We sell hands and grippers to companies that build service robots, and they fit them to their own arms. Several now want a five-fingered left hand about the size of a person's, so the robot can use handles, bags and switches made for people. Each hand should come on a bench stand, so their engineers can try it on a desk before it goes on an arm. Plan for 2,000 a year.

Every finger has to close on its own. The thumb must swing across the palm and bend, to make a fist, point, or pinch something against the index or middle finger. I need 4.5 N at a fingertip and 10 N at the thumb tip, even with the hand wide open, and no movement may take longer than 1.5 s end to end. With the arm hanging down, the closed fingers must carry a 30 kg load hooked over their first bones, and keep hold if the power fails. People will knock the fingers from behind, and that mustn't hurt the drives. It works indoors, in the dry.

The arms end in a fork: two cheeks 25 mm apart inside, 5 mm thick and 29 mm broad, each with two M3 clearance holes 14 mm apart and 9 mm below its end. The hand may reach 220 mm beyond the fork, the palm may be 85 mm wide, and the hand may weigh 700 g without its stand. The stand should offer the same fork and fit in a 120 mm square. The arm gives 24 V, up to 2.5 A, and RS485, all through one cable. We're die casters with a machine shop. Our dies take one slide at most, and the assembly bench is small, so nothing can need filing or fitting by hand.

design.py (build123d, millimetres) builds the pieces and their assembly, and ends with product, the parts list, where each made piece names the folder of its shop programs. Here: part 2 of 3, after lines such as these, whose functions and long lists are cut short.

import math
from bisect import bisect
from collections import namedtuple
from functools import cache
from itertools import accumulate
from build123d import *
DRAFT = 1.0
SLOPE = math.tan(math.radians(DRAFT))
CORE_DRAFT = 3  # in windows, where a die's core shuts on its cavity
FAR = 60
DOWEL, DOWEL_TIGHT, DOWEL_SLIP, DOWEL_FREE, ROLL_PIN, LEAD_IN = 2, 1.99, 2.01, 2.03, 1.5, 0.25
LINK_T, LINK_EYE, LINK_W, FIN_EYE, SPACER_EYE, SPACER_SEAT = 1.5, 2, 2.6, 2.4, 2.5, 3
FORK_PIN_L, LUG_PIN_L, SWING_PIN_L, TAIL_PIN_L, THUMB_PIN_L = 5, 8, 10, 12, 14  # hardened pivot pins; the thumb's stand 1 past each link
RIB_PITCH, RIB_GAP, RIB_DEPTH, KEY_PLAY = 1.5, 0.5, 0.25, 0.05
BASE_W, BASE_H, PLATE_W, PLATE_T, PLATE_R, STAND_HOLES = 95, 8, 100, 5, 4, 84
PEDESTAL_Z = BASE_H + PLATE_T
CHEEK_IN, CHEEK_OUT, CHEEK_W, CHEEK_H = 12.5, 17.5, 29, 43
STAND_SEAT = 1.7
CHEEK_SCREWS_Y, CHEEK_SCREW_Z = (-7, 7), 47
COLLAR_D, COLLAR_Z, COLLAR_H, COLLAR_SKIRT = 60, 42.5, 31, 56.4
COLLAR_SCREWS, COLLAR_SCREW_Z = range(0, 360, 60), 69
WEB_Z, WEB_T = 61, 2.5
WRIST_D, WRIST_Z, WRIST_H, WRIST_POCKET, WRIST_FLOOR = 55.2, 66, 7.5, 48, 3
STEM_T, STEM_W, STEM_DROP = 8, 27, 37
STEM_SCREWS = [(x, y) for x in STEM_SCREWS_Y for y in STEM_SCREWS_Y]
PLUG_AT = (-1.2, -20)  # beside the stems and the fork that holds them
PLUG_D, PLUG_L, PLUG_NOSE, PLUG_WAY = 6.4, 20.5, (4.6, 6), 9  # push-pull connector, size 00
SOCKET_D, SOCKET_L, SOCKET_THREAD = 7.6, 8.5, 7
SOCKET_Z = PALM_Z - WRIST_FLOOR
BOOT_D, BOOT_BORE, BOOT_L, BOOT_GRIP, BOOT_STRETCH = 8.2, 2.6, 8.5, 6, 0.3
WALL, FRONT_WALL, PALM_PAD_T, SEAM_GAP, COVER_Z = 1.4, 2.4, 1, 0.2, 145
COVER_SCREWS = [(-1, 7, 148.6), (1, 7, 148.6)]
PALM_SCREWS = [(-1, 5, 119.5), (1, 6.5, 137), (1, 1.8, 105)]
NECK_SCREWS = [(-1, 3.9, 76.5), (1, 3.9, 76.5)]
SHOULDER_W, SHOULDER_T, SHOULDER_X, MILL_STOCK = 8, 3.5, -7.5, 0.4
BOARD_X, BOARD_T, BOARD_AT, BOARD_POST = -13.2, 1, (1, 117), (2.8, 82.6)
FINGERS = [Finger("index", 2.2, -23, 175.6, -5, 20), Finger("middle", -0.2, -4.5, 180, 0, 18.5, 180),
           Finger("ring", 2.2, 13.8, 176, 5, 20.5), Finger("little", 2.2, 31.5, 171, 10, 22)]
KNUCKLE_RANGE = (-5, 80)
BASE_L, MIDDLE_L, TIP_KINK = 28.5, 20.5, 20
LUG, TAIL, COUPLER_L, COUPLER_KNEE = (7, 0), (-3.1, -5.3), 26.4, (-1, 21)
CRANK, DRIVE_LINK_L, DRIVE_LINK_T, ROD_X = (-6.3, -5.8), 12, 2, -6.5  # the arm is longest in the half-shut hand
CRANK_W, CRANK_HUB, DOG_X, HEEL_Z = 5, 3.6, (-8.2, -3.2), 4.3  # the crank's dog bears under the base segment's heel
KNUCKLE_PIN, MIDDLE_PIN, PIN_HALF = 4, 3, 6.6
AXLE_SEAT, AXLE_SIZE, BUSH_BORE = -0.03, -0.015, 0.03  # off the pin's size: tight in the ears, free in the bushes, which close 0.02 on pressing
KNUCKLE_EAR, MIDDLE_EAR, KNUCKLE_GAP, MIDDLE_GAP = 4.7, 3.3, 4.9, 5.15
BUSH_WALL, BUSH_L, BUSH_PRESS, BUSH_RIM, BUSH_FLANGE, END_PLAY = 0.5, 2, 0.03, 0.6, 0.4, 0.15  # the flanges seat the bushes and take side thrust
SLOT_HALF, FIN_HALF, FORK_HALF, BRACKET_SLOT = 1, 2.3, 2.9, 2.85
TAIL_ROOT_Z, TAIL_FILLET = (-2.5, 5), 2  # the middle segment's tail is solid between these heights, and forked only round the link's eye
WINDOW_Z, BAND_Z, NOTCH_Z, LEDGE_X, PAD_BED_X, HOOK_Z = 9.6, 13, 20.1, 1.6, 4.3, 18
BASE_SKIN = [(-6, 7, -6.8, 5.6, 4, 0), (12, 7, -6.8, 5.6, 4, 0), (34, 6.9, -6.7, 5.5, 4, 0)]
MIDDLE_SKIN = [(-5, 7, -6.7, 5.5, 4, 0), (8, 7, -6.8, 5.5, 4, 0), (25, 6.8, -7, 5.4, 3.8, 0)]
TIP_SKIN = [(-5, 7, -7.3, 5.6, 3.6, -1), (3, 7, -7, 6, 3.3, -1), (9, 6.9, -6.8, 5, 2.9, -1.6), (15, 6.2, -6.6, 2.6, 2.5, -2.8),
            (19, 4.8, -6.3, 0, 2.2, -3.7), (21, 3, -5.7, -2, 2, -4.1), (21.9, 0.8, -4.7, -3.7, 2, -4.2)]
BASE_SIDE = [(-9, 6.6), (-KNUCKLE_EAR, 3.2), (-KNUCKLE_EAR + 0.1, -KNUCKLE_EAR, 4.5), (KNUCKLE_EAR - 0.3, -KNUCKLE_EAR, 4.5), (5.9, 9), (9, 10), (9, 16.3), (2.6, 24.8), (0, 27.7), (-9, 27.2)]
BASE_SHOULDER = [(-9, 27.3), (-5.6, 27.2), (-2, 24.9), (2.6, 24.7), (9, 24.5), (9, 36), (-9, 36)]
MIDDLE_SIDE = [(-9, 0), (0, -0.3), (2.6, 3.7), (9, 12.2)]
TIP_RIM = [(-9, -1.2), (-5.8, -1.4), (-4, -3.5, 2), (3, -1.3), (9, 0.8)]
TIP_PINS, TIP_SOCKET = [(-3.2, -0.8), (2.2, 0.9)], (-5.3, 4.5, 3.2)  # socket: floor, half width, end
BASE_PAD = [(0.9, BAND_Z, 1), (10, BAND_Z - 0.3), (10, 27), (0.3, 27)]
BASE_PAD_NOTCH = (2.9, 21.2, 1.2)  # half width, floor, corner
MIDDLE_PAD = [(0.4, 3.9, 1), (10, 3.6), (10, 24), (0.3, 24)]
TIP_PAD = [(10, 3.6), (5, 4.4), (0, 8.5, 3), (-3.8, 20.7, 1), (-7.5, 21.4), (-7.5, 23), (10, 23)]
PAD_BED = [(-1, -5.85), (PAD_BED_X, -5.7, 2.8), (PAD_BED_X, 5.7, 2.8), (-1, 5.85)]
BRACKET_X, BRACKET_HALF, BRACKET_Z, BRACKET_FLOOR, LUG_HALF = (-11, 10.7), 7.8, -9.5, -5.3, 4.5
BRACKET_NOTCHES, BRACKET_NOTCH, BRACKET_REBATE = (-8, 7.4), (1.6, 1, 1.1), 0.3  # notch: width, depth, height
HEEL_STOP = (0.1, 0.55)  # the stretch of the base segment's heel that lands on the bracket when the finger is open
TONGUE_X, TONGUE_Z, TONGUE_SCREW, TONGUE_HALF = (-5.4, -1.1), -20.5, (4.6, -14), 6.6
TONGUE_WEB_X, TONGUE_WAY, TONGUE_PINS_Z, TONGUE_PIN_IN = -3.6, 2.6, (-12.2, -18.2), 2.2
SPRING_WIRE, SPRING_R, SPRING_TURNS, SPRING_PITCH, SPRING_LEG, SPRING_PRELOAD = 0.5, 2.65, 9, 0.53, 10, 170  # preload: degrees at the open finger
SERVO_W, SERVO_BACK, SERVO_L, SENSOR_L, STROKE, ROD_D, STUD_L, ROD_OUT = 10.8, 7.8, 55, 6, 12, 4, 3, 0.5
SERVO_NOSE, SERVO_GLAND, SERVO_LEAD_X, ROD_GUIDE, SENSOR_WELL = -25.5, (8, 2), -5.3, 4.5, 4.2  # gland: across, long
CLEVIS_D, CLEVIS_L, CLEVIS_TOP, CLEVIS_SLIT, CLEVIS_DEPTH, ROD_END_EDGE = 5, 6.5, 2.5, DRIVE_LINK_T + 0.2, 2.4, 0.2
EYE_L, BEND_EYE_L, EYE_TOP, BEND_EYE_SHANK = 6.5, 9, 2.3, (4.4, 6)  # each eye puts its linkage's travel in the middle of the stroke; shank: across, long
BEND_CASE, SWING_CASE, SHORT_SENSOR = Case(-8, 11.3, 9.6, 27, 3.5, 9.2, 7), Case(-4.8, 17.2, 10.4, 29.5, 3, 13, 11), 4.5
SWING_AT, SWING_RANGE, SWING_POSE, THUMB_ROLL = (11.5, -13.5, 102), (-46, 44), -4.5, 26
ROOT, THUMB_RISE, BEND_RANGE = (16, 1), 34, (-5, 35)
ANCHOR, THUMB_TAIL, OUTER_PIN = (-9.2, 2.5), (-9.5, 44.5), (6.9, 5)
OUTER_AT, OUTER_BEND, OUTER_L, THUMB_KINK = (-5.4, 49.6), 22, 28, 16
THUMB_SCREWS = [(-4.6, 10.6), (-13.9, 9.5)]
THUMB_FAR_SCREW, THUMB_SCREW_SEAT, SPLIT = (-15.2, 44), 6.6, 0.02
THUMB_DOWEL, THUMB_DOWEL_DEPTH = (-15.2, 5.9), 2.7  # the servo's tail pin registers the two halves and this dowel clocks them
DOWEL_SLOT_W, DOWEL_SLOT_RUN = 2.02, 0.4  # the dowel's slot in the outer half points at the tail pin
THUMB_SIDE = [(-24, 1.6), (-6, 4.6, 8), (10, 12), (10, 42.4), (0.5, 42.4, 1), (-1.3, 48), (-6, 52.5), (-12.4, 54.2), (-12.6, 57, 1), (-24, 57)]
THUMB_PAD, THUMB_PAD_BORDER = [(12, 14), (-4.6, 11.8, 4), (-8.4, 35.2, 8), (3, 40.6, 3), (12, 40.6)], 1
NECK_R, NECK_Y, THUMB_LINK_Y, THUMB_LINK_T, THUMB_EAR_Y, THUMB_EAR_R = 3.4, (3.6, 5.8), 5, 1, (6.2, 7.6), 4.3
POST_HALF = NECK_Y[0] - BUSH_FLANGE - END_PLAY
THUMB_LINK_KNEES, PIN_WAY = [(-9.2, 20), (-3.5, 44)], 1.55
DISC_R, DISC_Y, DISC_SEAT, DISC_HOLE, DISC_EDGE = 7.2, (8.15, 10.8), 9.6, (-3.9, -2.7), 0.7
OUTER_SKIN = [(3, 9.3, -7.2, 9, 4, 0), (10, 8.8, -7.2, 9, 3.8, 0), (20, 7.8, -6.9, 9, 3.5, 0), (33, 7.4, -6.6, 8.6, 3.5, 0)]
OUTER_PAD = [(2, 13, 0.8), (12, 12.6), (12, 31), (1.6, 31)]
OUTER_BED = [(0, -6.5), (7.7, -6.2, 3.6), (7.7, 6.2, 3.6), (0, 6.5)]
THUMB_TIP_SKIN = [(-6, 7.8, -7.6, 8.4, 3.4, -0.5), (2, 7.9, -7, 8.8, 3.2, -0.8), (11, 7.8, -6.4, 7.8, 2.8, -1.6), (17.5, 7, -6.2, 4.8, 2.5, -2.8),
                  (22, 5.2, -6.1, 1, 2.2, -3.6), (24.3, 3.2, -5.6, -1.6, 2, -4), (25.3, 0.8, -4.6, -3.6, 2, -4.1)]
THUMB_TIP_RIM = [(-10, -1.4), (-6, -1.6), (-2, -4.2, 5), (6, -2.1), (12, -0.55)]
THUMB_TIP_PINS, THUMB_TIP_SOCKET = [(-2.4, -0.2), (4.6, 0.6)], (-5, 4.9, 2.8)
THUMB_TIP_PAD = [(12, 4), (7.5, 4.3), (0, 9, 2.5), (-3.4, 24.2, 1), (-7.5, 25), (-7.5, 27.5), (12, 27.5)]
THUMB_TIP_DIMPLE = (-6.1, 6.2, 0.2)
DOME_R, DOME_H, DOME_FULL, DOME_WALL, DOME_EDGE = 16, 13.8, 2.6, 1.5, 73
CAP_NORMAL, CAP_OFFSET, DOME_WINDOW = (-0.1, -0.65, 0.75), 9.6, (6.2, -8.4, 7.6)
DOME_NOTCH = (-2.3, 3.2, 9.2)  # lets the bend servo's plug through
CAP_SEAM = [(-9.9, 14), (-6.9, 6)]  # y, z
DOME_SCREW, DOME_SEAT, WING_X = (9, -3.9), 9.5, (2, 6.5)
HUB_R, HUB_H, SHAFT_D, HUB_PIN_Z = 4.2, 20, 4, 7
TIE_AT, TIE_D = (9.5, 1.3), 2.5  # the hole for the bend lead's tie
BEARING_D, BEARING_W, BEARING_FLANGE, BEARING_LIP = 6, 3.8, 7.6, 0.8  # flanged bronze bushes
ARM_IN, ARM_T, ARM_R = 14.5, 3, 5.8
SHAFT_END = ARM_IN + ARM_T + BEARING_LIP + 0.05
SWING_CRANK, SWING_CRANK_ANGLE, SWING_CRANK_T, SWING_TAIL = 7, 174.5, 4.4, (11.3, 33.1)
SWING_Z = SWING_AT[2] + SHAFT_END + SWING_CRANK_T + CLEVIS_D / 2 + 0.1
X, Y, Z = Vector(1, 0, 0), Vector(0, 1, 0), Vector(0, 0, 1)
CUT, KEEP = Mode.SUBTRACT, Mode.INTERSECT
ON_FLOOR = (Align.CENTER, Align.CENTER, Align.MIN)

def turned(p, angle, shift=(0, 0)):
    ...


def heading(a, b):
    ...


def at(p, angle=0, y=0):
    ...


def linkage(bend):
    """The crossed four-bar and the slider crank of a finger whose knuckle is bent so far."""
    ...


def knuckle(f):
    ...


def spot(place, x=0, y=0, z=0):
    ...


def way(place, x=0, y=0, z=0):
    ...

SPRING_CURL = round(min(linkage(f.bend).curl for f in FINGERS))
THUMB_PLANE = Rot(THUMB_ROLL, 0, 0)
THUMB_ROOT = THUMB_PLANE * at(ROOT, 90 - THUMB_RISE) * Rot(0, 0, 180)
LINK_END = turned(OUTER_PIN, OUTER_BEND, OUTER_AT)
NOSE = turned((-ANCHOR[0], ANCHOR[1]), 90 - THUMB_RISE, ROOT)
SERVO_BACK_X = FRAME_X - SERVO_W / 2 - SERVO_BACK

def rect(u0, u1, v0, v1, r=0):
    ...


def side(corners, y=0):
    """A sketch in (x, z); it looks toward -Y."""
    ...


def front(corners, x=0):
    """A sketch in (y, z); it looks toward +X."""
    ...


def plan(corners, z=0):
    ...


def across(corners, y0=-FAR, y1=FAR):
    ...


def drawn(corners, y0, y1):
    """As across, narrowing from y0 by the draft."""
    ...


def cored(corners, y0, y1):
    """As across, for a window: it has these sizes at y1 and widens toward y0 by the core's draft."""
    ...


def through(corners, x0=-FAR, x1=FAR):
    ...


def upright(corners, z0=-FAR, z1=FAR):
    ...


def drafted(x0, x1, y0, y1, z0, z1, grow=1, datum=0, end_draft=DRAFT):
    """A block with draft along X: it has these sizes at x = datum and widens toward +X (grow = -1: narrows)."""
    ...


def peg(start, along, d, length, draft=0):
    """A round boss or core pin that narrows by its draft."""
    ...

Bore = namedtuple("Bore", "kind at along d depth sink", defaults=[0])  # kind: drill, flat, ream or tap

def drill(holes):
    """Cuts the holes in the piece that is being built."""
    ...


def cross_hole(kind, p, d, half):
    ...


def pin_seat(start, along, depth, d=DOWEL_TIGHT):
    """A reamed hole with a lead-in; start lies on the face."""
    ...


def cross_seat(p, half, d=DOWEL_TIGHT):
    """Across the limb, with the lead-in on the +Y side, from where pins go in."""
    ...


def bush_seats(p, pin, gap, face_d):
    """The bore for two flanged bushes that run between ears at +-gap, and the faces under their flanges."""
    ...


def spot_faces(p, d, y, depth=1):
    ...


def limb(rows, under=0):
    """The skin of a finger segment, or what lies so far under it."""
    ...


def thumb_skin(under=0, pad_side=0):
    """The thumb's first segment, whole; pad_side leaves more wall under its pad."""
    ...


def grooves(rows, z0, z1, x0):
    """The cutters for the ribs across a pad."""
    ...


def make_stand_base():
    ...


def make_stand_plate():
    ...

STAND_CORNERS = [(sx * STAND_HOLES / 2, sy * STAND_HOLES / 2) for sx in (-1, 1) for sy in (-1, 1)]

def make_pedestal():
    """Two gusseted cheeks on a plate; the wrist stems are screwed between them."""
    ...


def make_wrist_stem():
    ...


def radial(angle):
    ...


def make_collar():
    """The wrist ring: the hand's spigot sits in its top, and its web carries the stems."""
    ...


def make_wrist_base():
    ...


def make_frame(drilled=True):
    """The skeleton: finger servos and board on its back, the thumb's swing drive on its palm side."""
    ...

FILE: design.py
# ======== Fingers

BRACKET_PIVOT = bush_seats((0, 0), KNUCKLE_PIN, KNUCKLE_GAP, 8)
BRACKET_HOLES = [cross_seat(LUG, LUG_HALF), *(pin_seat((TONGUE_X[1], 0, z), -X, 3.4, DOWEL_SLIP) for z in TONGUE_PINS_Z),
                 *(Bore("drill", (TONGUE_X[0] - 0.5, s * TONGUE_SCREW[0], TONGUE_SCREW[1]), X, 2.2, 6) for s in (-1, 1))]


def tapered_up(half, z0=-20, z1=6):
    """A slab about y = 0 with draft along Z; half holds at z = 0 and is negative for a slot."""
    return through([(s * abs(half - SLOPE * z), z) for s, z in ((-1, z0), (1, z0), (1, z1), (-1, z1))])


def bracket_slot():
    return across([(-9.8, BRACKET_Z - 0.01), (-3.6, BRACKET_Z - 0.01), (0.4, BRACKET_FLOOR), (20, BRACKET_FLOOR), (20, 6), (-20, 6),
                   (-20, BRACKET_FLOOR - 0.7), (-9.9, BRACKET_FLOOR - 0.7)]) & tapered_up(-BRACKET_SLOT)


def bracket_notches():
    """Two notches in each lower edge, and the rebate between them."""
    wide, deep, high = BRACKET_NOTCH
    (a, b), (c, d) = ((x - wide / 2, x + wide / 2) for x in BRACKET_NOTCHES)
    edge = [(a, -1), (a, deep), (b, deep), (b, BRACKET_REBATE), (c, BRACKET_REBATE), (c, deep), (d, deep), (d, -1)]
    return [Solid.extrude_taper(plan([(x, s * (BRACKET_HALF - depth)) for x, depth in edge], BRACKET_Z - 0.5), Z * (high + 0.5), 2 * DRAFT) for s in (-1, 1)]


def make_knuckle_bracket(drilled=True):
    """Carries the knuckle axle and the coupling link's lug; its horns stop the open finger, and its tongue is dowelled and screwed to the frame."""
    x0, x1 = BRACKET_X
    seat, back, face = -BRACKET_FLOOR, TONGUE_X[0] - 0.04, TONGUE_X[1] + 0.04
    low, top = (turned([b + (a - b) * t for a, b in zip(*BASE_SIDE[:2])], KNUCKLE_RANGE[0]) for t in HEEL_STOP)
    cheek = [(TONGUE_WEB_X, TONGUE_WAY, 0.5), (back, TONGUE_WAY, 0.3), (back, TONGUE_HALF, 0.5), (face, TONGUE_HALF, 0.5)]
    with BuildPart() as bracket:
        extrude(plan([(x0, -BRACKET_HALF, 2), (x1, -BRACKET_HALF, 1), (x1, BRACKET_HALF, 1), (x0, BRACKET_HALF, 2)], BRACKET_Z), 13, taper=DRAFT)
        extrude(side([(x0 - 0.3, BRACKET_Z), (x0 - 0.1, 0.3, 4), (*top, 0.4), low, (-seat, -seat, seat - 0.1), (12, -seat), (12, BRACKET_Z)]), 10, both=True, mode=KEEP)
        lugs = [(-3.9, -7), (-3.7, 3.7, 3.6), (3.7, 3.7, 3.6), (3.8, -1), (4.6, -1), (4.7, 2.3, 2.2), (9.3, 2.3, 2.2), (9.5, -7)]
        add(across(lugs) & tapered_up(LUG_HALF))
        add(bracket_slot(), mode=CUT)
        extrude(plan(cheek + [(x, -y, r) for x, y, r in cheek[::-1]], BRACKET_Z), TONGUE_Z - BRACKET_Z, taper=0.6)
        add(bracket_notches(), mode=CUT)
        if drilled:
            drill(BRACKET_PIVOT + BRACKET_HOLES)
    return bracket.part


def fins(corners):
    """A forked tail, before its slot is cut."""
    return across(corners) & drafted(-12, 12, -FIN_HALF, FIN_HALF, -FAR, FAR, -1)


def pad_zone(corners, bed):
    return across(corners) - upright(bed)


def fin_eye(p, *headings, r=FIN_EYE):
    """The corners of an outline that runs round the eye at p, along tangents that face these ways."""
    return [(*turned((0, r / math.cos(math.radians(a - b) / 2)), (a + b) / 2, p), r - 0.05) for a, b in zip(headings, headings[1:])]


CRANK_OUTLINE = [(DOG_X[0], HEEL_Z + SLOPE * DOG_X[0], 2), *fin_eye(CRANK, 273, 209, 145), *fin_eye((0, 0), 145, 78, 11, r=CRANK_HUB), (DOG_X[1], HEEL_Z + SLOPE * DOG_X[1], 2)]
CRANK_SLIT_Z = CRANK[1] + CLEVIS_DEPTH - 0.15
FINGER_CRANK_HOLES = [cross_seat((0, 0), CRANK_W / 2, KNUCKLE_PIN + BUSH_BORE), cross_seat(CRANK, CRANK_W / 2)]


def make_finger_crank():
    """Loose on the knuckle axle. Its dog pushes the finger shut, so a knock from behind folds the finger away and never reaches the servo."""
    with BuildPart() as crank:
        extrude(side(CRANK_OUTLINE), CRANK_W / 2, both=True)
        extrude(side(rect(-FAR, FAR, -FAR, CRANK_SLIT_Z)), CLEVIS_SLIT / 2, both=True, mode=CUT)
        drill(FINGER_CRANK_HOLES)
    return crank.part


BASE_SEGMENT_HOLES = [*spot_faces((0, 0), 5.5, PIN_HALF), cross_hole("ream", (0, 0), KNUCKLE_PIN + AXLE_SEAT, 7.5),
                      *bush_seats((0, BASE_L), MIDDLE_PIN, MIDDLE_GAP, 6.9)]


def base_shoulders():
    """Room for the middle segment's ears."""
    return (across(BASE_SHOULDER, -12, 12) - drafted(-12, 12, 0.35 - MIDDLE_GAP, MIDDLE_GAP - 0.35, 0, FAR, -1)).solids()


def base_pockets():
    """Window, link slot, spring ledge and the fork at the middle joint, all open toward the pad."""
    return [drafted(-1.5, 12, -KNUCKLE_GAP, KNUCKLE_GAP, -12, WINDOW_Z, end_draft=CORE_DRAFT),
            drafted(-5.6, 12, -SLOT_HALF, SLOT_HALF, BAND_Z + 0.4, NOTCH_Z + 1, end_draft=CORE_DRAFT),
            drafted(LEDGE_X, 12, -FORK_HALF, FORK_HALF, BAND_Z + 0.4, NOTCH_Z + 1, end_draft=CORE_DRAFT),
            drafted(-12, 12, -FORK_HALF, FORK_HALF, NOTCH_Z, 40)]


def base_slot():
    # The link's way under the band is open toward the back, for the die's core
    return drafted(-12, PAD_BED_X, -1.55, 1.55, WINDOW_Z - 0.25, BAND_Z + 0.65, -1, -4, CORE_DRAFT)


def knuckle_gap():
    """Between the ears, up to the heel."""
    return drafted(-12, 12, -KNUCKLE_GAP, KNUCKLE_GAP, -12, HEEL_Z)


def base_profile():
    return across(BASE_SIDE) + peg((0, -FAR, BASE_L), Y, 2 * MIDDLE_EAR, 2 * FAR)


def make_base_segment(drilled=True):
    """The first bone of a finger, with the heel that the crank pushes."""
    with BuildPart() as segment:
        add(limb(BASE_SKIN))
        add(base_profile(), mode=KEEP)
        add(base_shoulders(), mode=CUT)
        for pocket in (knuckle_gap(), *base_pockets(), base_slot(), pad_zone(BASE_PAD, PAD_BED)):
            add(pocket, mode=CUT)
        if drilled:
            drill(BASE_SEGMENT_HOLES)
    return segment.part


def make_base_pad():
    half, floor, corner = BASE_PAD_NOTCH
    with BuildPart() as pad:
        add(limb(BASE_SKIN))
        add(pad_zone(BASE_PAD, PAD_BED), mode=KEEP)
        extrude(side([(-1, 24.8), (2.6, 24.6), (9, 16.1), (9, 36), (-1, 36)]), 10, both=True, mode=CUT)
        add(grooves(BASE_SKIN, BAND_Z + 1, 22, 1.4), mode=CUT)
        extrude(front(rect(-half, half, floor, FAR, corner)), 10, mode=CUT)
        add(drafted(3, PAD_BED_X + 0.3, -2.5, 2.5, BAND_Z + 0.7, 17))  # key
    return pad.part


MIDDLE_FIN = [(-6.2, TAIL_ROOT_Z[1]), (-6.5, -1.5, 4), *fin_eye(TAIL, 257, 160, 62, 20), (-3.2, -2.2, TAIL_FILLET), (-3.2, TAIL_ROOT_Z[1])]
MIDDLE_SEGMENT_HOLES = [*spot_faces((0, 0), 4.3, PIN_HALF), cross_hole("ream", (0, 0), MIDDLE_PIN + AXLE_SEAT, 7.5), cross_seat(TAIL, FIN_HALF + 0.05),
                        *(cross_hole("drill", turned(p, TIP_KINK, (0, MIDDLE_L)), ROLL_PIN, 5.5) for p in TIP_PINS)]


def behind_tip(rim, kink, length):
    """A tip's rim as the segment before it sees it, from the pad side to the back."""
    return [turned(p, kink, (0, length - 0.15)) for p in rim[::-1]]


def tongue(socket, kink, length, top):
    floor, half, end = socket
    corners = [turned(p, kink, (0, length)) for p in ((floor + 0.1, -4), (floor + 0.1, end - 0.2, 0.8), (top, end - 0.1, 1.5), (top + 1, -4))]
    return across(corners) & drafted(-12, 12, 0.2 - half, half - 0.2, 0, FAR, -0.6)


def middle_pockets():
    """Room for the base segment's lugs, and the ledge for the spring's leg."""
    return [drafted(-3.6, 12, -MIDDLE_GAP, MIDDLE_GAP, -12, 3.65), drafted(-SPRING_R - SPRING_WIRE / 2, 12, -FORK_HALF, FORK_HALF, 0, 15),
            drafted(-4.6, 12, -SLOT_HALF, SLOT_HALF, TAIL_ROOT_Z[1], 14)]


def middle_slot():
    return drafted(-12, 12, -SLOT_HALF, SLOT_HALF, -12, TAIL_ROOT_Z[0])


def middle_profile():
    return across(MIDDLE_SIDE + behind_tip(TIP_RIM, TIP_KINK, MIDDLE_L)) + peg((0, -FAR, 0), Y, 2 * MIDDLE_EAR, 2 * FAR)


def make_middle_segment(drilled=True):
    """The second bone: the coupling link curls it by its tail, and the tip is pinned on its tongue."""
    gap, *troughs = middle_pockets()
    with BuildPart() as segment:
        add(limb(MIDDLE_SKIN))
        add(middle_profile(), mode=KEEP)
        add(pad_zone(MIDDLE_PAD, PAD_BED), mode=CUT)
        add(tongue(TIP_SOCKET, TIP_KINK, MIDDLE_L, 4.1))
        add(gap, mode=CUT)
        add(fins(MIDDLE_FIN))
        for pocket in (*troughs, middle_slot()):
            add(pocket, mode=CUT)
        if drilled:
            drill(MIDDLE_SEGMENT_HOLES)
    return segment.part


def make_middle_pad():
    with BuildPart() as pad:
        add(limb(MIDDLE_SKIN))
        add(pad_zone(MIDDLE_PAD, PAD_BED), mode=KEEP)
        extrude(side(MIDDLE_SIDE + behind_tip(TIP_RIM, TIP_KINK, MIDDLE_L - 0.1)), 10, both=True, mode=KEEP)
        add(grooves(MIDDLE_SKIN, 5.6, 16.5, 1), mode=CUT)
        add(drafted(3, PAD_BED_X + 0.3, -2.5, 2.5, 11.2, 14.7))  # key
    return pad.part


def tip_socket(socket):
    floor, half, end = socket
    return drafted(floor, 14, -half, half, -12, end, 0.6)


def tip_key(play=0):
    """The peg of a tip pad, or its pocket."""
    return drafted(-4.4 - play, 3, -2.5 - play, 2.5 + play, 10 - play, 15 + play)


def tip_shell(rows, rim, pad, socket, holes):
    with BuildPart() as tip:
        add(limb(rows))
        extrude(side([*rim, (rim[-1][0], 40), (rim[0][0], 40)]), 12, both=True, mode=KEEP)
        extrude(side(pad), 12, both=True, mode=CUT)
        add([tip_socket(socket), tip_key(KEY_PLAY)], mode=CUT)
        drill(holes)
    return tip.part


def tip_pad(rows, zone):
    with BuildPart() as pad:
        add(limb(rows))
        extrude(side(zone), 12, both=True, mode=KEEP)
        add(grooves(rows, 6.4, rows[-1][0] - 3.5, -6), mode=CUT)
        add(tip_key() & across(rect(-6, 0.5, 0, 30)))
    return pad.part


FINGERTIP_HOLES = [cross_hole("drill", p, ROLL_PIN, 7.5) for p in TIP_PINS]


def make_fingertip(drilled=True):
    return tip_shell(TIP_SKIN, TIP_RIM, TIP_PAD, TIP_SOCKET, FINGERTIP_HOLES if drilled else [])


def make_tip_pad():
    return tip_pad(TIP_SKIN, TIP_PAD)


def link_holes(points, thickness):
    return [Bore("ream", (*p, thickness), -Z, DOWEL_FREE, thickness + 1) for p in points]


def link_blank(path, first_eye=LINK_EYE):
    """A flat bar along the path, with an eye at each end."""
    with BuildSketch() as blank:
        for a, b in zip(path, path[1:]):
            SlotCenterPoint((Vector(a) + Vector(b)) / 2, b, LINK_W)
        for end, eye in ((path[0], first_eye), (path[-1], LINK_EYE)):
            with Locations(end):
                Circle(eye)
    return blank.sketch


COUPLER_PATH = [(0, 0), COUPLER_KNEE, (0, COUPLER_L)]
COUPLING_LINK_HOLES = [Bore("ream", (0, 0, LINK_T), -Z, SPACER_SEAT, LINK_T + 1), *link_holes(COUPLER_PATH[-1:], LINK_T)]


def make_coupling_link():
    with BuildPart() as link:
        extrude(link_blank(COUPLER_PATH, SPACER_EYE), LINK_T)
        drill(COUPLING_LINK_HOLES)
    return link.part


DRIVE_LINK_PATH = [(0, 0), (0, DRIVE_LINK_L)]
DRIVE_LINK_HOLES = link_holes(DRIVE_LINK_PATH, DRIVE_LINK_T)


def make_drive_link():
    with BuildPart() as link:
        extrude(link_blank(DRIVE_LINK_PATH), DRIVE_LINK_T)
        drill(DRIVE_LINK_HOLES)
    return link.part


def rod_thread(length):
    return Bore("tap", (0, 0, -length), Z, 3, STUD_L + 0.8)


def rod_end(length, top):
    """A turned blank that screws on a servo's rod; the origin is its pin."""
    with BuildPart() as end:
        with Locations((0, 0, -length)):
            Cylinder(CLEVIS_D / 2, length + top, align=ON_FLOOR)
        chamfer(end.edges().sort_by(Axis.Z)[0], ROD_END_EDGE)
        drill([rod_thread(length)])
    return end.part


ROD_CLEVIS_HOLES = [cross_seat((0, 0), CLEVIS_D / 2)]


def make_rod_clevis():
    """The drive link is pinned in its slit."""
    with BuildPart() as clevis:
        add(rod_end(CLEVIS_L, CLEVIS_TOP))
        extrude(side(rect(-CLEVIS_D, CLEVIS_D, -CLEVIS_DEPTH, CLEVIS_TOP)), CLEVIS_SLIT / 2, both=True, mode=CUT)
        drill(ROD_CLEVIS_HOLES)
    return clevis.part


ROD_EYE_HOLES = [cross_hole("ream", (0, 0), DOWEL_FREE, 3.2)]


def make_rod_eye():
    with BuildPart() as eye:
        add(rod_end(EYE_L, EYE_TOP))
        drill(ROD_EYE_HOLES)
    return eye.part


def make_bend_rod_eye():
    """Its shank is turned down to pass between the thumb's screw bosses."""
    d, length = BEND_EYE_SHANK
    with BuildPart() as eye:
        with Locations((0, 0, -BEND_EYE_L)):
            Cylinder(d / 2, length, align=ON_FLOOR)
        with Locations((0, 0, length - BEND_EYE_L)):
            Cylinder(CLEVIS_D / 2, BEND_EYE_L - length + EYE_TOP, align=ON_FLOOR)
        chamfer(eye.edges().sort_by(Axis.Z)[0], ROD_END_EDGE)
        drill([rod_thread(BEND_EYE_L), *ROD_EYE_HOLES])
    return eye.part


def sleeve(outside, bore, length, flange, lip):
    """A flanged bush; the origin is the flange's running face."""
    with BuildPart() as bush:
        Cylinder(outside / 2, length, align=ON_FLOOR)
        chamfer(bush.edges().sort_by(Axis.Z)[-1], BUSH_LEAD)
        Cylinder(flange / 2, lip, align=ON_FLOOR)
        Hole(bore / 2)
    return bush.part


# Outside, bore, length, flange, its thickness
KNUCKLE_BUSH, MIDDLE_BUSH = ((pin + 2 * BUSH_WALL + BUSH_PRESS, pin + BUSH_BORE, BUSH_L, pin + 2 * (BUSH_WALL + BUSH_RIM), BUSH_FLANGE) for pin in (KNUCKLE_PIN, MIDDLE_PIN))
SWING_BUSH = (BEARING_D + BUSH_PRESS, SHAFT_D + BUSH_BORE, BEARING_W, BEARING_FLANGE, BEARING_LIP)
LINK_SPACER = (SPACER_SEAT + 0.02, DOWEL_FREE, 2.6, 4, 1.9)
BUSH_LEAD = 0.15


def make_swing_bush():
    return sleeve(*SWING_BUSH)


def make_knuckle_bush():
    return sleeve(*KNUCKLE_BUSH)


def make_middle_bush():
    return sleeve(*MIDDLE_BUSH)


def make_link_spacer():
    return sleeve(*LINK_SPACER)


# Diameter, half length, thread, its depth
KNUCKLE_AXLE = (KNUCKLE_PIN + AXLE_SIZE, PIN_HALF, 2.5, 4.8)
MIDDLE_AXLE = (MIDDLE_PIN + AXLE_SIZE, PIN_HALF, 2, 3.7)
ROOT_AXLE = (MIDDLE_PIN + AXLE_SIZE, NECK_Y[1] + END_PLAY, 2, 3.7)
THUMB_AXLE = (KNUCKLE_PIN + AXLE_SIZE, DISC_SEAT, 2.5, 4.8)


def axle_holes(half, thread, depth):
    return [Bore("tap", (0, 0, s * half), Z * -s, thread, depth) for s in (1, -1)]


def axle(d, half, thread, depth):
    """A pivot pin, pressed into the piece that it turns with and kept by a screw in each end."""
    with BuildPart() as pin:
        Cylinder(d / 2, 2 * half)
        chamfer(pin.edges().filter_by(GeomType.CIRCLE), 0.2)
        drill(axle_holes(half, thread, depth))
    return pin.part


def make_knuckle_axle():
    return axle(*KNUCKLE_AXLE)


def make_middle_axle():
    return axle(*MIDDLE_AXLE)


def make_thumb_axle():
    return axle(*THUMB_AXLE)


def make_root_axle():
    return axle(*ROOT_AXLE)


LEDGE_EDGE = (LEDGE_X, BASE_L - NOTCH_Z)
SPRING_LEAN = round(heading((0, 0), LEDGE_EDGE) + math.degrees(math.asin((SPRING_R + SPRING_WIRE / 2) / math.hypot(*LEDGE_EDGE))), 1)
SPRING_SWEEP = 360 * SPRING_TURNS + SPRING_LEAN + SPRING_CURL
SPRING_START = turned((-SPRING_R, -SPRING_LEG), -SPRING_LEAN)
SPRING_HALF = SPRING_PITCH * SPRING_SWEEP / 720


def make_return_spring():
    """Opens the finger and keeps its heel on the crank, with 1.5 times what its weight asks; closing winds it up, from 12 to 18.5 N mm."""
    with BuildPart() as spring:
        wire = SPRING_WIRE / 2
        revolve(plan(rect(SPRING_R - wire - 0.01, SPRING_R + wire + 0.01, -SPRING_HALF - wire, SPRING_HALF + wire, 0.15)), Axis.Y)
        add(peg((-SPRING_R, 0.02 - SPRING_HALF, 0), -Z, SPRING_WIRE, SPRING_LEG).rotate(Axis.Y, -SPRING_LEAN))
        add(peg((-SPRING_R, SPRING_HALF - 0.02, 0), Z, SPRING_WIRE, SPRING_LEG).rotate(Axis.Y, SPRING_CURL))
    return spring.part


# ======== Thumb

def dome_screws(x):
    return [spot(THUMB_PLANE, x, s * DOME_SCREW[0], DOME_SCREW[1]) for s in (-1, 1)]


def carrier_hole(p, d, half):
    return pin_seat(spot(THUMB_PLANE, p[0], half, p[1]), way(THUMB_PLANE, y=-1), 2 * half + 1, d)

CARRIER_HOLES = [Bore("drill", (0, HUB_R + 0.5, HUB_PIN_Z), -Y, ROLL_PIN, 2 * HUB_R + 1), Bore("ream", (0, 0, HUB_H / 2 + 0.5), -Z, SHAFT_D, HUB_H + 2),
                 carrier_hole(ROOT, MIDDLE_PIN + AXLE_SEAT, POST_HALF), carrier_hole(NOSE, DOWEL_TIGHT, 4.8),
                 Bore("drill", spot(THUMB_PLANE, TIE_AT[0], 4, TIE_AT[1]), way(THUMB_PLANE, y=-1), TIE_D, 8),
                 *(Bore("tap", p, -X, 1.6, 5.3) for p in dome_screws(WING_X[1]))]


def hub_core():
    return drafted(-6, 4.5, -2.3, 2.3, -4.7, 4.7, -2)


def make_thumb_carrier(drilled=True):
    """Swings with the shaft: a post for the thumb's root, a nose for its rod and links, wings for the dome."""
    with BuildPart() as carrier:
        hub = upright([(-HUB_R, 0.1 - HUB_R, 4), (WING_X[0], -HUB_R), (WING_X[1], 0.1 - HUB_R, 1), (WING_X[1], HUB_R - 0.1, 1), (WING_X[0], HUB_R), (-HUB_R, HUB_R - 0.1, 4)])
        add(hub & across([(-5, 0.15 - HUB_H / 2), (WING_X[0], -HUB_H / 2), (8, 0.15 - HUB_H / 2), (8, HUB_H / 2 - 0.15), (WING_X[0], HUB_H / 2), (-5, HUB_H / 2 - 0.15)]))
        extrude(THUMB_PLANE * front(rect(-DOME_SCREW[0] - 2, DOME_SCREW[0] + 2, DOME_SCREW[1] - 2, DOME_SCREW[1] + 2, 1.8), WING_X[0]), WING_X[1] - WING_X[0], taper=DRAFT)
        nose = across([(WING_X[0], NOSE[1] - 2.7), (NOSE[0] + 2.3, NOSE[1] - 2.3, 2.1), (NOSE[0] + 2.3, NOSE[1] + 2, 2.1), (WING_X[0], NOSE[1] + 2.3)])
        add(THUMB_PLANE * (nose & drafted(0, 30, -4.8, 4.8, -FAR, FAR, -0.6, NOSE[0])))
        post = across([(WING_X[0], -4), (ROOT[0] + 3.2, -4), (ROOT[0] + 3.2, ROOT[1] + 3.2, 3.1), (WING_X[0], ROOT[1] + 3.5)])
        add(THUMB_PLANE * (post & drafted(0, 30, -POST_HALF, POST_HALF, -FAR, FAR, -0.6, ROOT[0])))
        add(THUMB_PLANE * drafted(NOSE[0] - 3.8, 30, -2.65, 2.65, -12, 0, 1, NOSE[0]), mode=CUT)
        add(hub_core(), mode=CUT)
        if drilled:
            drill(CARRIER_HOLES)
    return carrier.part


SHAFT_HEAD, SHAFT_HEAD_D, SHAFT_PLAY, SHAFT_TOP = 1, 6, 0.02, SHAFT_END + SWING_CRANK_T
CRANK_PIN_Z, CRANK_PIN_ANGLE = SWING_CRANK_T / 2, 120
SWING_SHAFT_HOLES = [Bore("drill", radial(a) * 2.5 + Z * z, -radial(a), ROLL_PIN, 5) for a, z in ((90, HUB_PIN_Z), (SWING_CRANK_ANGLE + CRANK_PIN_ANGLE, SHAFT_END + CRANK_PIN_Z))]


def make_swing_shaft():
    r = (SHAFT_D - SHAFT_PLAY) / 2
    with BuildPart() as shaft:
        revolve(side([(0, -SHAFT_END - SHAFT_HEAD), (SHAFT_HEAD_D / 2, -SHAFT_END - SHAFT_HEAD), (SHAFT_HEAD_D / 2, -SHAFT_END), (r, -SHAFT_END),
                      (r, SHAFT_TOP - 0.3), (r - 0.3, SHAFT_TOP), (0, SHAFT_TOP)]), Axis.Z)
        drill(SWING_SHAFT_HOLES)
    return shaft.part


CRANK_HUB_R, CRANK_END_R = 4, 2.5
SWING_CRANK_HOLES = [Bore("drill", radial(CRANK_PIN_ANGLE) * 4.5 + Z * CRANK_PIN_Z, -radial(CRANK_PIN_ANGLE), ROLL_PIN, 9),
                     *(Bore("ream", (x, 0, SWING_CRANK_T), -Z, d, 5.5) for x, d in ((0, SHAFT_D), (SWING_CRANK, DOWEL_TIGHT)))]


def crank_outline():
    with BuildSketch() as lever:
        Circle(CRANK_HUB_R)
        SlotCenterPoint((SWING_CRANK / 2, 0), (SWING_CRANK, 0), 2 * CRANK_END_R)
        fillet([v for v in lever.vertices() if 0 < v.X < CRANK_HUB_R], 3.5)
    return lever.sketch


def make_swing_crank():
    with BuildPart() as crank:
        extrude(crank_outline(), SWING_CRANK_T)
        drill(SWING_CRANK_HOLES)
    return crank.part


def dome_body(under=0):
    turns = [math.radians(a) for a in range(-90, 91, 15)]
    points = [Vector(-(DOME_R - under) * round(math.cos(t), 9) ** (2 / DOME_FULL), 0, (DOME_H - under) * math.copysign(abs(math.sin(t)) ** (2 / DOME_FULL), t)) for t in turns]
    rim = Edge.make_spline(points[1:-1])
    foot, head = Z * points[1].Z, Z * points[-2].Z
    return Solid.revolve(Face(Wire([rim, *Wire.make_polygon([points[-2], head, foot, points[1]], close=False).edges()])), 360, Axis.Z)


def cap_side(shift=0):
    return peg(Vector(CAP_NORMAL).normalized() * (CAP_OFFSET + shift), CAP_NORMAL, FAR, 20)


DOME_PLAN = [(0.9, -20), (20, -20), (20, 20), turned((0, 20), 90 - DOME_EDGE), (2.6, 8), (2.6, -4), (0.9, -7)]


def dome_openings():
    """The window for the carrier, the ways for the root axle and the lead, and the screws' wells."""
    half, low, high = DOME_WINDOW
    return [THUMB_PLANE * drafted(7, 20, -half, half, low, high, 1, 14), THUMB_PLANE * drafted(ROOT[0] - 2.3, 20, -12, 12, ROOT[1] - 2.3, ROOT[1] + 2.3, 1, ROOT[0]),
            THUMB_PLANE * drafted(7, 20, *DOME_NOTCH[:2], 0, DOME_NOTCH[2], 1, 14), *(peg(seat, X, 3.3, 8, -DRAFT) for seat in dome_screws(DOME_SEAT))]


@cache
def whole_dome():
    with BuildPart() as dome:
        add(dome_body())
        add(dome_body(DOME_WALL).cut(*(peg(p, X, 5.4, 12, -DRAFT) for p in dome_screws(WING_X[1]))), mode=CUT)
        extrude(plan(DOME_PLAN), 20, both=True, mode=KEEP)
        add(dome_openings(), mode=CUT)
        add([peg(seat, -X, 1.8, 4) for seat in dome_screws(DOME_SEAT)], mode=CUT)
    return dome.part


def make_dome():
    with BuildPart() as dome:
        add(whole_dome())
        add(cap_side(), mode=CUT)
        add(cap_side(-0.6) - dome_body(0.35), mode=CUT)  # shadow gap at the seam
    return dome.part


def make_dome_cap():
    with BuildPart() as cap:
        add(whole_dome())
        add(cap_side(), mode=KEEP)
        seam = Pos(0, *CAP_SEAM[0]) * Rot(-heading(*CAP_SEAM), 0, 0) * drafted(0, 20, -0.15, 0.15, -2, math.dist(*CAP_SEAM), 0.6)
        add(seam - dome_body(0.25), mode=CUT)
    return cap.part


def thumb_openings(s=1):
    """The root's windows for the carrier's post, its nose, the links and their pin's end, in the half on side s."""
    return [cored(rect(-5.1, 12, -8, 12.5), -s, s * NECK_Y[0]) - peg((THUMB_SCREWS[0][0], -2 * s, THUMB_SCREWS[0][1]), Y * s, 3.8, 6, -DRAFT),
            cored(rect(-12.4, -4.6, -7, 6.6), -s, s * THUMB_EAR_Y[0]),
            cored(rect(ANCHOR[0] - PIN_WAY, ANCHOR[0] + PIN_WAY, -6, ANCHOR[1] + PIN_WAY + 0.6, 0.85), -s, s * (THUMB_PIN_L / 2 + 0.4))]


TAIL_BOSS_Y = CLEVIS_D / 2 + 0.2


@cache
def thumb_half():
    """The half shell on +Y, as cast."""
    inner, outer = THUMB_EAR_Y
    bosses = [peg((x, -0.5, z), Y, 3.7, 14, -DRAFT) for x, z in (*THUMB_SCREWS, THUMB_FAR_SCREW)]
    bosses += [peg((THUMB_TAIL[0], TAIL_BOSS_Y, THUMB_TAIL[1]), Y, 4.8, 10, -DRAFT), peg((THUMB_DOWEL[0], -0.5, THUMB_DOWEL[1]), Y, 4.8, 14, -DRAFT),
               across(rect(-4, 12, 0, 10.2), NECK_Y[0], 14),
               across(rect(-24, 12, 40.5, 62), inner, 14), across(rect(-24, 12, 0, 13.5), inner, 14),
               through([(-1, -5), (14, -5), (14, 1.7), (-1, 1.3)]).moved(at(THUMB_SIDE[0], heading(*THUMB_SIDE[:2]) - 90)),
               through([(-1, -15), (14, -15), (14, 1.7), (-1, 1.3)]).moved(at(THUMB_SIDE[1], heading(*THUMB_SIDE[1:3]) - 90))]
    room = thumb_skin(1.3, 0.9)
    for boss in bosses:
        room -= boss
    with BuildPart() as half:
        add(thumb_skin())
        add(drawn(THUMB_SIDE, SPLIT, 14) + peg((OUTER_AT[0], 1, OUTER_AT[1]), Y, 2 * THUMB_EAR_R, 12), mode=KEEP)
        add(drawn([(-NECK_R, -NECK_R, 3), (NECK_R, -NECK_R, 3), (2.6, 9.4), (-NECK_R, 7)], *NECK_Y))
        add(room, mode=CUT)
        for opening in thumb_openings():
            add(opening, mode=CUT)
        extrude(at(OUTER_AT, 35) * side(rect(-DISC_R - 0.3, DISC_R + 0.3, -DISC_R - 0.3, 30, DISC_R + 0.2), outer), -5, mode=CUT)
        add(across(THUMB_PAD) - thumb_skin(PALM_PAD_T), mode=CUT)
    return half.part


def thumb_screws(s):
    """Heads and threads in a half: two screws go in from the outer half (s = 1), one from the inner half."""
    return (THUMB_SCREWS, [THUMB_FAR_SCREW])[::s]


def thumb_shell_holes(s):
    """Pin holes and bush seats are reamed in one jig; tail pin and dowel are tight in the inner half."""
    heads, threads = thumb_screws(s)
    fit = DOWEL_SLIP if s > 0 else DOWEL_TIGHT
    return [*(Bore("drill", (x, 0, z), Y * s, 1.7, 8) for x, z in heads),
            *(Bore("tap", (x, 0, z), Y * s, 1.6, 4) for x, z in threads),
            pin_seat((THUMB_TAIL[0], s * TAIL_BOSS_Y, THUMB_TAIL[1]), Y * s, 3.4, fit),
            *([pin_seat((THUMB_DOWEL[0], 0, THUMB_DOWEL[1]), -Y, THUMB_DOWEL_DEPTH)] if s < 0 else []),
            Bore("ream", (0, s * (NECK_Y[0] - 0.7), 0), Y * s, MIDDLE_PIN + 2 * BUSH_WALL, 3.6),
            Bore("ream", (OUTER_AT[0], s * 5.5, OUTER_AT[1]), Y * s, KNUCKLE_PIN + 2 * BUSH_WALL, 3.5)]


def thumb_wells(s):
    return [peg((x, s * THUMB_SCREW_SEAT, z), Y * s, 3.15, 5, -DRAFT) for x, z in thumb_screws(s)[0]]


DOWEL_SLOT_ENDS = [turned((0, s * DOWEL_SLOT_RUN / 2), heading(THUMB_DOWEL, THUMB_TAIL), THUMB_DOWEL) for s in (-1, 1)]


def dowel_slot(width=DOWEL_SLOT_W):
    """Its outline, in (x, z)."""
    with BuildSketch() as slot:
        SlotCenterPoint(THUMB_DOWEL, DOWEL_SLOT_ENDS[1], width)
    return slot.sketch.face()


def make_thumb_outer_shell(drilled=True):
    slot, mouth = dowel_slot(), dowel_slot(DOWEL_SLOT_W + 2 * LEAD_IN)
    with BuildPart() as shell:
        add(thumb_half())
        add(thumb_wells(1), mode=CUT)
        if drilled:
            extrude(Plane.XZ * slot, THUMB_DOWEL_DEPTH, dir=Y, mode=CUT)
            loft([Plane.XZ * mouth, Plane.XZ.offset(-LEAD_IN) * slot], ruled=True, mode=CUT)
            drill(thumb_shell_holes(1))
    return shell.part


def make_thumb_inner_shell(drilled=True):
    with BuildPart() as shell:
        mirror(thumb_half(), Plane.XZ)
        add(thumb_wells(-1), mode=CUT)
        if drilled:
            drill(thumb_shell_holes(-1))
    return shell.part


def make_thumb_pad():
    outer, inner = (Solid.extrude(Face(side(THUMB_PAD, -14).outer_wire().offset_2d(-d)), Y * 28) for d in (THUMB_PAD_BORDER, THUMB_PAD_BORDER + RIB_GAP))
    with BuildPart() as pad:
        add(thumb_skin())
        extrude(side(THUMB_PAD), 14, both=True, mode=KEEP)
        add(thumb_skin(PALM_PAD_T), mode=CUT)
        add(outer - inner - thumb_skin(RIB_DEPTH), mode=CUT)  # the groove inside its border
    return pad.part


THUMB_LINK_PATH = [ANCHOR, *THUMB_LINK_KNEES, LINK_END]
THUMB_LINK_HOLES = link_holes([ANCHOR, LINK_END], THUMB_LINK_T)


def make_thumb_link():
    with BuildPart() as link:
        extrude(link_blank(THUMB_LINK_PATH), THUMB_LINK_T)
        drill(THUMB_LINK_HOLES)
    return link.part


THUMB_SEGMENT_HOLES = [*spot_faces((0, 0), 5.5, DISC_SEAT, 2), cross_hole("ream", (0, 0), KNUCKLE_PIN + AXLE_SEAT, 11), cross_seat(OUTER_PIN, THUMB_LINK_Y - 0.15),
                       *(Bore("drill", (DISC_HOLE[0], s * 11, DISC_HOLE[1]), Y * -s, 1.2, 1.4) for s in (-1, 1)),
                       *(cross_hole("drill", turned(p, THUMB_KINK, (0, OUTER_L)), ROLL_PIN, 6) for p in THUMB_TIP_PINS)]


def thumb_core():
    """The hollow under the pad; it runs on as a slot down the beak."""
    return drafted(-4.6, 14, -3.4, 3.4, 14, 22.5) + drafted(-3, 14, -1.6, 1.6, 8.4, 15)


def make_thumb_segment(drilled=True):
    """The thumb's second bone: it turns on its two discs, and the links pull on its beak."""
    px, pz = OUTER_PIN
    crown = upright([(-12, 0.2 - DISC_Y[1]), (0, -DISC_Y[1]), (12, 0.2 - DISC_Y[1]), (12, DISC_Y[1] - 0.2), (0, DISC_Y[1]), (-12, DISC_Y[1] - 0.2)])
    edge = [(0, DISC_Y[1] + 0.1), (-DISC_R + DISC_EDGE + 0.1, DISC_Y[1] + 0.1), (-DISC_R, DISC_Y[1] - DISC_EDGE)]
    discs = Solid.revolve(plan(edge + [(x, -y) for x, y in edge[::-1]]), 360, Axis.Y)
    with BuildPart() as segment:
        add(limb(OUTER_SKIN))
        extrude(side([(-10, 5), (0, THUMB_EAR_R + 0.3), (12, 5), *behind_tip(THUMB_TIP_RIM, THUMB_KINK, OUTER_L)]), 12, both=True, mode=KEEP)
        for s in (-1, 1):  # room for the links' eyes
            add(drafted(px - 2.6, 14, s * (THUMB_LINK_Y - 0.15), s * 14, 0, pz + 2.4, 1, px), mode=CUT)
        add((discs & crown) - drafted(-12, 12, -DISC_Y[0], DISC_Y[0], -12, 12))
        beak = across([(0, 9), (0, THUMB_EAR_R + 0.3), (px, pz - 2.6, 2), (px + 2.4, pz - 1.4, 1.5), (px + 2.2, 9)])
        add(beak & drafted(0, 14, 0.15 - THUMB_LINK_Y, THUMB_LINK_Y - 0.15, 0, 12, -1, px))
        add(pad_zone(OUTER_PAD, OUTER_BED), mode=CUT)
        add(tongue(THUMB_TIP_SOCKET, THUMB_KINK, OUTER_L, 6.5))
        add(thumb_core(), mode=CUT)
        if drilled:
            drill(THUMB_SEGMENT_HOLES)
    return segment.part


def make_thumb_middle_pad():
    with BuildPart() as pad:
        add(limb(OUTER_SKIN))
        add(pad_zone(OUTER_PAD, OUTER_BED), mode=KEEP)
        extrude(side([(-10, 5), (12, 5), *behind_tip(THUMB_TIP_RIM, THUMB_KINK, OUTER_L - 0.1)]), 12, both=True, mode=KEEP)
        add(grooves(OUTER_SKIN, 14, 23.5, 2.6), mode=CUT)
        add(drafted(6, 8, -3.3, 3.3, 14.1, 22.4))  # key
    return pad.part


THUMB_TIP_HOLES = [*(cross_hole("drill", p, ROLL_PIN, 8.5) for p in THUMB_TIP_PINS),
                   *(Bore("drill", (x, s * y, z), Vector(1, -s, 0).normalized(), 1, 0.7) for x, y, z in [THUMB_TIP_DIMPLE] for s in (-1, 1))]


def make_thumb_tip(drilled=True):
    return tip_shell(THUMB_TIP_SKIN, THUMB_TIP_RIM, THUMB_TIP_PAD, THUMB_TIP_SOCKET, THUMB_TIP_HOLES if drilled else [])


def make_thumb_tip_pad():
    return tip_pad(THUMB_TIP_SKIN, THUMB_TIP_PAD)


# ======== Bought parts

def cross_recess(top, width, depth):
    for angle in (0, 90):
        blade = side([(-width / 2, top + 0.1), (-0.15 * width, top - depth), (0.15 * width, top - depth), (width / 2, top + 0.1)])
        extrude(blade.rotate(Axis.Z, angle), 0.11 * width, both=True, mode=CUT)


def screw(d, length, head, key=0):
    """head: its half section from the shank to the crown; key: the hexagon socket's size, else a cross recess."""
    top = head[-1][1]
    with BuildPart() as part:
        revolve(side([(0, -length), (0.39 * d, -length), (d / 2, 0.11 * d - length), *head, (0, top)]), Axis.Z)
        if key:
            with BuildSketch(Plane.XY.offset(top)):
                RegularPolygon(key / 2, 6, major_radius=False)
            extrude(amount=-0.4 * d, mode=CUT)
        else:
            cross_recess(top, 1.05 * d, 0.5 * d)
    return part.part


def cap_screw(d, length):
    r, key = {1.6: (1.5, 1.5), 2: (1.9, 1.5)}[d]
    return screw(d, length, [(d / 2, 0), (r, 0), (r, 0.9 * d), (0.92 * r, d)], key)


def pan_screw(d, length):
    high = {1.6: 1.3, 2: 1.6, 2.5: 2.1}[d]
    return screw(d, length, [(d / 2, 0), (d, 0), (d, 0.6 * high, 0.4 * d), (0.55 * d, high)])


def button_screw(d, length):
    return screw(d, length, [(d / 2, 0), (0.95 * d, 0), (0.95 * d, 0.1 * d), (0.7 * d, 0.4 * d, 0.7 * d), (0.41 * d, 0.55 * d)], {3: 2, 4: 2.5}[d])


def sunk_screw(length, head=3.8, key=0):
    return screw(2, length, [(1, 1 - head / 2), (head / 2, 0)], key)


def dowel(d, length):
    with BuildPart() as pin:
        Cylinder(d / 2, length, align=ON_FLOOR)
        chamfer(pin.edges().filter_by(GeomType.CIRCLE), d / 10)
    return pin.part


def roll_pin(length):
    with BuildPart() as pin:
        Cylinder(ROLL_PIN / 2, length, align=ON_FLOOR)
        Hole(ROLL_PIN / 2 - 0.3)
    return pin.part


def ring(section):
    with BuildPart() as part:
        revolve(side(section), Axis.Z)
    return part.part


def make_insert():
    return ring(rect(1.5, 2, -4, 0))


def make_wrist_socket():
    """The origin is its shoulder; the threaded tail points up."""
    (d, deep), r = PLUG_NOSE, SOCKET_D / 2
    return ring([(0, deep - SOCKET_L), (d / 2, deep - SOCKET_L), (d / 2, -SOCKET_L), (r - 0.5, -SOCKET_L), (r, 0.5 - SOCKET_L), (r, 0),
                 (SOCKET_THREAD / 2, 0), (SOCKET_THREAD / 2, WRIST_FLOOR - 0.1), (0, WRIST_FLOOR - 0.1)])


def make_wrist_plug():
    (d, deep), r = PLUG_NOSE, PLUG_D / 2
    return ring([(0, -PLUG_L), (r, -PLUG_L), (r, 0), (d / 2, 0), (d / 2, deep - 0.5), (d / 2 - 0.3, deep - 0.2), (0, deep - 0.2)])


def make_cable_boot():
    r, grip = BOOT_D / 2, (PLUG_D - BOOT_STRETCH) / 2
    return ring([(BOOT_BORE / 2, -BOOT_L), (r - 1.8, -BOOT_L), (r, 5 - BOOT_L), (r, BOOT_GRIP), (grip, BOOT_GRIP), (grip, 0), (BOOT_BORE / 2, 0)])


SERVO_SECTION = [(-SERVO_BACK, -SERVO_W / 2, 2.5), (SERVO_W / 2, -SERVO_W / 2, 2.5), (SERVO_W / 2, SERVO_W / 2, 2.5), (-SERVO_BACK, SERVO_W / 2, 2.5)]
SENSOR_SEAT = SERVO_BACK_X + SENSOR_WELL


def make_finger_servo():
    """Coreless motor, planetary reducer, lead screw, position sensor and driver; the origin is its nose."""
    with BuildPart() as case:
        extrude(plan(SERVO_SECTION, -SERVO_L), SERVO_L - SERVO_GLAND[1])
        chamfer(case.edges().group_by(Axis.Z)[-1], 0.8)
        add(peg((0, 0, 0), -Z, *SERVO_GLAND))
        Hole(ROD_D / 2 + 0.03, STROKE + ROD_GUIDE)
    return case.part


def make_finger_sensor():
    """The force cell under a finger servo; the origin is its foot, on the rod's axis. It is counterbored from both faces, so the unit mounts either way round."""
    with BuildPart() as cell:
        extrude(plan(rect(-SERVO_BACK, SERVO_W / 2, -SHOULDER_W / 2, SHOULDER_W / 2, 1)), SENSOR_L)
        drill([Bore("flat", (x, 0, SENSOR_L / 2), X * s, d, depth) for x, s in ((-SERVO_BACK, 1), (SERVO_W / 2, -1)) for d, depth in ((4.2, SENSOR_WELL), (2.2, SERVO_BACK))])
    return cell.part


def make_servo_rod(stroke=STROKE):
    length = ROD_OUT + stroke + ROD_GUIDE
    return ring([(0, -length), (ROD_D / 2, -length), (ROD_D / 2, 0), (1.5, 0), (1.5, STUD_L), (0, STUD_L)])


def folded_servo(size):
    """The short kind, with the motor beside the screw; the origin is its tail pin."""
    with BuildPart() as case:
        extrude(plan(rect(size.back, size.front, -size.width / 2, size.width / 2, size.corner), SHORT_SENSOR), size.length)
        with Locations((0, 0, SHORT_SENSOR + size.length)):
            Hole(ROD_D / 2 + 0.03, size.stroke + ROD_GUIDE)
    return case.part


def make_bend_servo():
    return folded_servo(BEND_CASE)


def make_swing_servo():
    return folded_servo(SWING_CASE)


def make_thumb_sensor():
    with BuildPart() as cell:
        extrude(side([(-2.3, -2.3, 2.2), (2.3, -2.3, 2.2), (2.3, SHORT_SENSOR), (-2.3, SHORT_SENSOR)]), CLEVIS_D / 2, both=True)
        drill([cross_hole("flat", (0, 0), DOWEL_FREE, 3)])
    return cell.part


# ======== The hand put together

def facing(point, normal):
    return Plane(Vector(point), z_dir=normal).location


def pinned(place, p, length):
    """A pin of that length, centred across the limb at p."""
    return place * at(p, y=length / 2) * Rot(90, 0, 0)


def pair(place, p, y, inward=False):
    """Two copies on the pivot at p, one on each side, with their z outward."""
    return [place * at(p, y=s * y) * Rot(90 * s if inward else -90 * s, 0, 0) for s in (-1, 1)]


def swing_pin(swing):
    return Vector(*SWING_AT[:2], SWING_Z) + radial(SWING_CRANK_ANGLE + swing) * SWING_CRANK


def outer_bend(bend):
    anchor, length, arm = turned(ANCHOR, -bend), math.dist(ANCHOR, LINK_END), math.hypot(*OUTER_PIN)
    span = math.dist(anchor, OUTER_AT)
    return heading(anchor, OUTER_AT) + 180 - math.degrees(math.acos((span ** 2 + arm ** 2 - length ** 2) / (2 * span * arm))) - heading((0, 0), OUTER_PIN)


if __name__ == "__main__":
    links = [linkage(f.bend) for f in FINGERS]
    knuckles = [knuckle(f) for f in FINGERS]
    bases = [k * Rot(0, f.bend, 0) for k, f in zip(knuckles, FINGERS)]
    middles = [b * at((0, BASE_L), n.curl) for b, n in zip(bases, links)]
    tips = [m * at((0, MIDDLE_L), TIP_KINK) for m in middles]
    rods = [k * at(n.rod) for k, n in zip(knuckles, links)]
    servos = [k * at((ROD_X, SERVO_NOSE)) * Rot(0, 0, f.servo_turn) for k, f in zip(knuckles, FINGERS)]
    cells = [s * Pos(0, 0, -SERVO_L - SENSOR_L) for s in servos]
    swing = Pos(SWING_AT) * Rot(0, 0, SWING_POSE)
    thumb = swing * THUMB_ROOT
    outer = thumb * at(OUTER_AT, OUTER_BEND)
    thumb_end = outer * at((0, OUTER_L), THUMB_KINK)
    swing_tail = Vector(*SWING_TAIL, SWING_Z)
    short_servos = [thumb * at(THUMB_TAIL, heading(THUMB_TAIL, ANCHOR)) * Rot(0, 0, 180), Plane(swing_tail, Z, swing_pin(SWING_POSE) - swing_tail).location]
    short_spans = [math.dist(THUMB_TAIL, ANCHOR), (swing_pin(SWING_POSE) - swing_tail).length]
    short_tails = [s * Rot(0, 0, turn) for s, turn in zip(short_servos, (0, 90))]
    board_place = Plane((BOARD_X, *BOARD_AT), -Y, -X).location
    bearings = [swing * Rot(turn, 0, 0) * Pos(0, 0, -ARM_IN - ARM_T - BEARING_LIP) for turn in (0, 180)]
    plug_end = Vector(*PLUG_AT, SOCKET_Z - SOCKET_L - PLUG_L)
    cheek_screws = [(s, y) for s in (-1, 1) for y in CHEEK_SCREWS_Y]
    side_screws = COVER_SCREWS + PALM_SCREWS + NECK_SCREWS
    origin = (0, 0)

    insert, stem = make_insert(), make_wrist_stem()
    bracket, base_segment, middle_segment, fingertip = make_knuckle_bracket(), make_base_segment(), make_middle_segment(), make_fingertip()
    base_pad, middle_pad, finger_pad = make_base_pad(), make_middle_pad(), make_tip_pad()
    coupling_link, drive_link, thumb_link, spring = make_coupling_link(), make_drive_link(), make_thumb_link(), make_return_spring()
    knuckle_bush, middle_bush, spacer = make_knuckle_bush(), make_middle_bush(), make_link_spacer()
    knuckle_axle, middle_axle, clevis, finger_crank = make_knuckle_axle(), make_middle_axle(), make_rod_clevis(), make_finger_crank()
    finger_servo, finger_sensor, servo_rod = make_finger_servo(), make_finger_sensor(), make_servo_rod()
    thumb_sensor, swing_bush = make_thumb_sensor(), make_swing_bush()
    stand_screw, stem_screw, foot_screw = button_screw(3, 10), button_screw(4, 10), button_screw(3, 8)
    collar_screw, shell_screw = sunk_screw(6, 4.48, 1.3), sunk_screw(5)
    bracket_screw, sensor_screw, dome_screw, thumb_screw = cap_screw(2, 8), cap_screw(2, 12), cap_screw(1.6, 6), cap_screw(1.6, 10)
    knuckle_screw, joint_screw, board_screw = pan_screw(2.5, 4), pan_screw(2, 3), pan_screw(1.6, 4)
    fork_pin, lug_pin, swing_dowel, tail_dowel, thumb_pin = (dowel(DOWEL, length) for length in (FORK_PIN_L, LUG_PIN_L, SWING_PIN_L, TAIL_PIN_L, THUMB_PIN_L))
    tip_pin, shaft_pin = roll_pin(12), roll_pin(8)

    assembly = Compound(children=[
        Location() * make_stand_base(),  # Stand base-1
        *[Pos(x, y, BASE_H) * insert for x, y in STAND_CORNERS],  # Insert
        Pos(0, 0, BASE_H) * make_stand_plate(),  # Stand plate-1
        Pos(0, 0, PEDESTAL_Z) * make_pedestal(),  # Pedestal-1
        *[Pos(x, y, PEDESTAL_Z + STAND_SEAT) * stand_screw for x, y in STAND_CORNERS],  # Stand screw
        *[Plane((s * (CHEEK_IN - STEM_T), 0, WEB_Z), Y * s, X * s).location * stem for s in (-1, 1)],  # Wrist stem
        *[facing((s * CHEEK_OUT, y, CHEEK_SCREW_Z), X * s) * stand_screw for s, y in cheek_screws],  # Cheek screw
        Pos(0, 0, COLLAR_Z) * make_collar(),  # Collar-1
        *[Pos(x, y, WEB_Z + WEB_T) * stem_screw for x, y in STEM_SCREWS],  # Stem screw
        Pos(*PLUG_AT, SOCKET_Z) * make_wrist_socket(),  # Wrist socket-1
        Pos(*PLUG_AT, SOCKET_Z - SOCKET_L) * make_wrist_plug(),  # Wrist plug-1
        Pos(plug_end) * make_cable_boot(),  # Cable boot-1
        Pos(0, 0, WRIST_Z) * make_wrist_base(),  # Wrist base-1
        *[facing(radial(a) * (COLLAR_D / 2 - 0.11) + Z * COLLAR_SCREW_Z, radial(a)) * collar_screw for a in COLLAR_SCREWS],  # Collar screw
        Location() * make_frame(),  # Frame-1
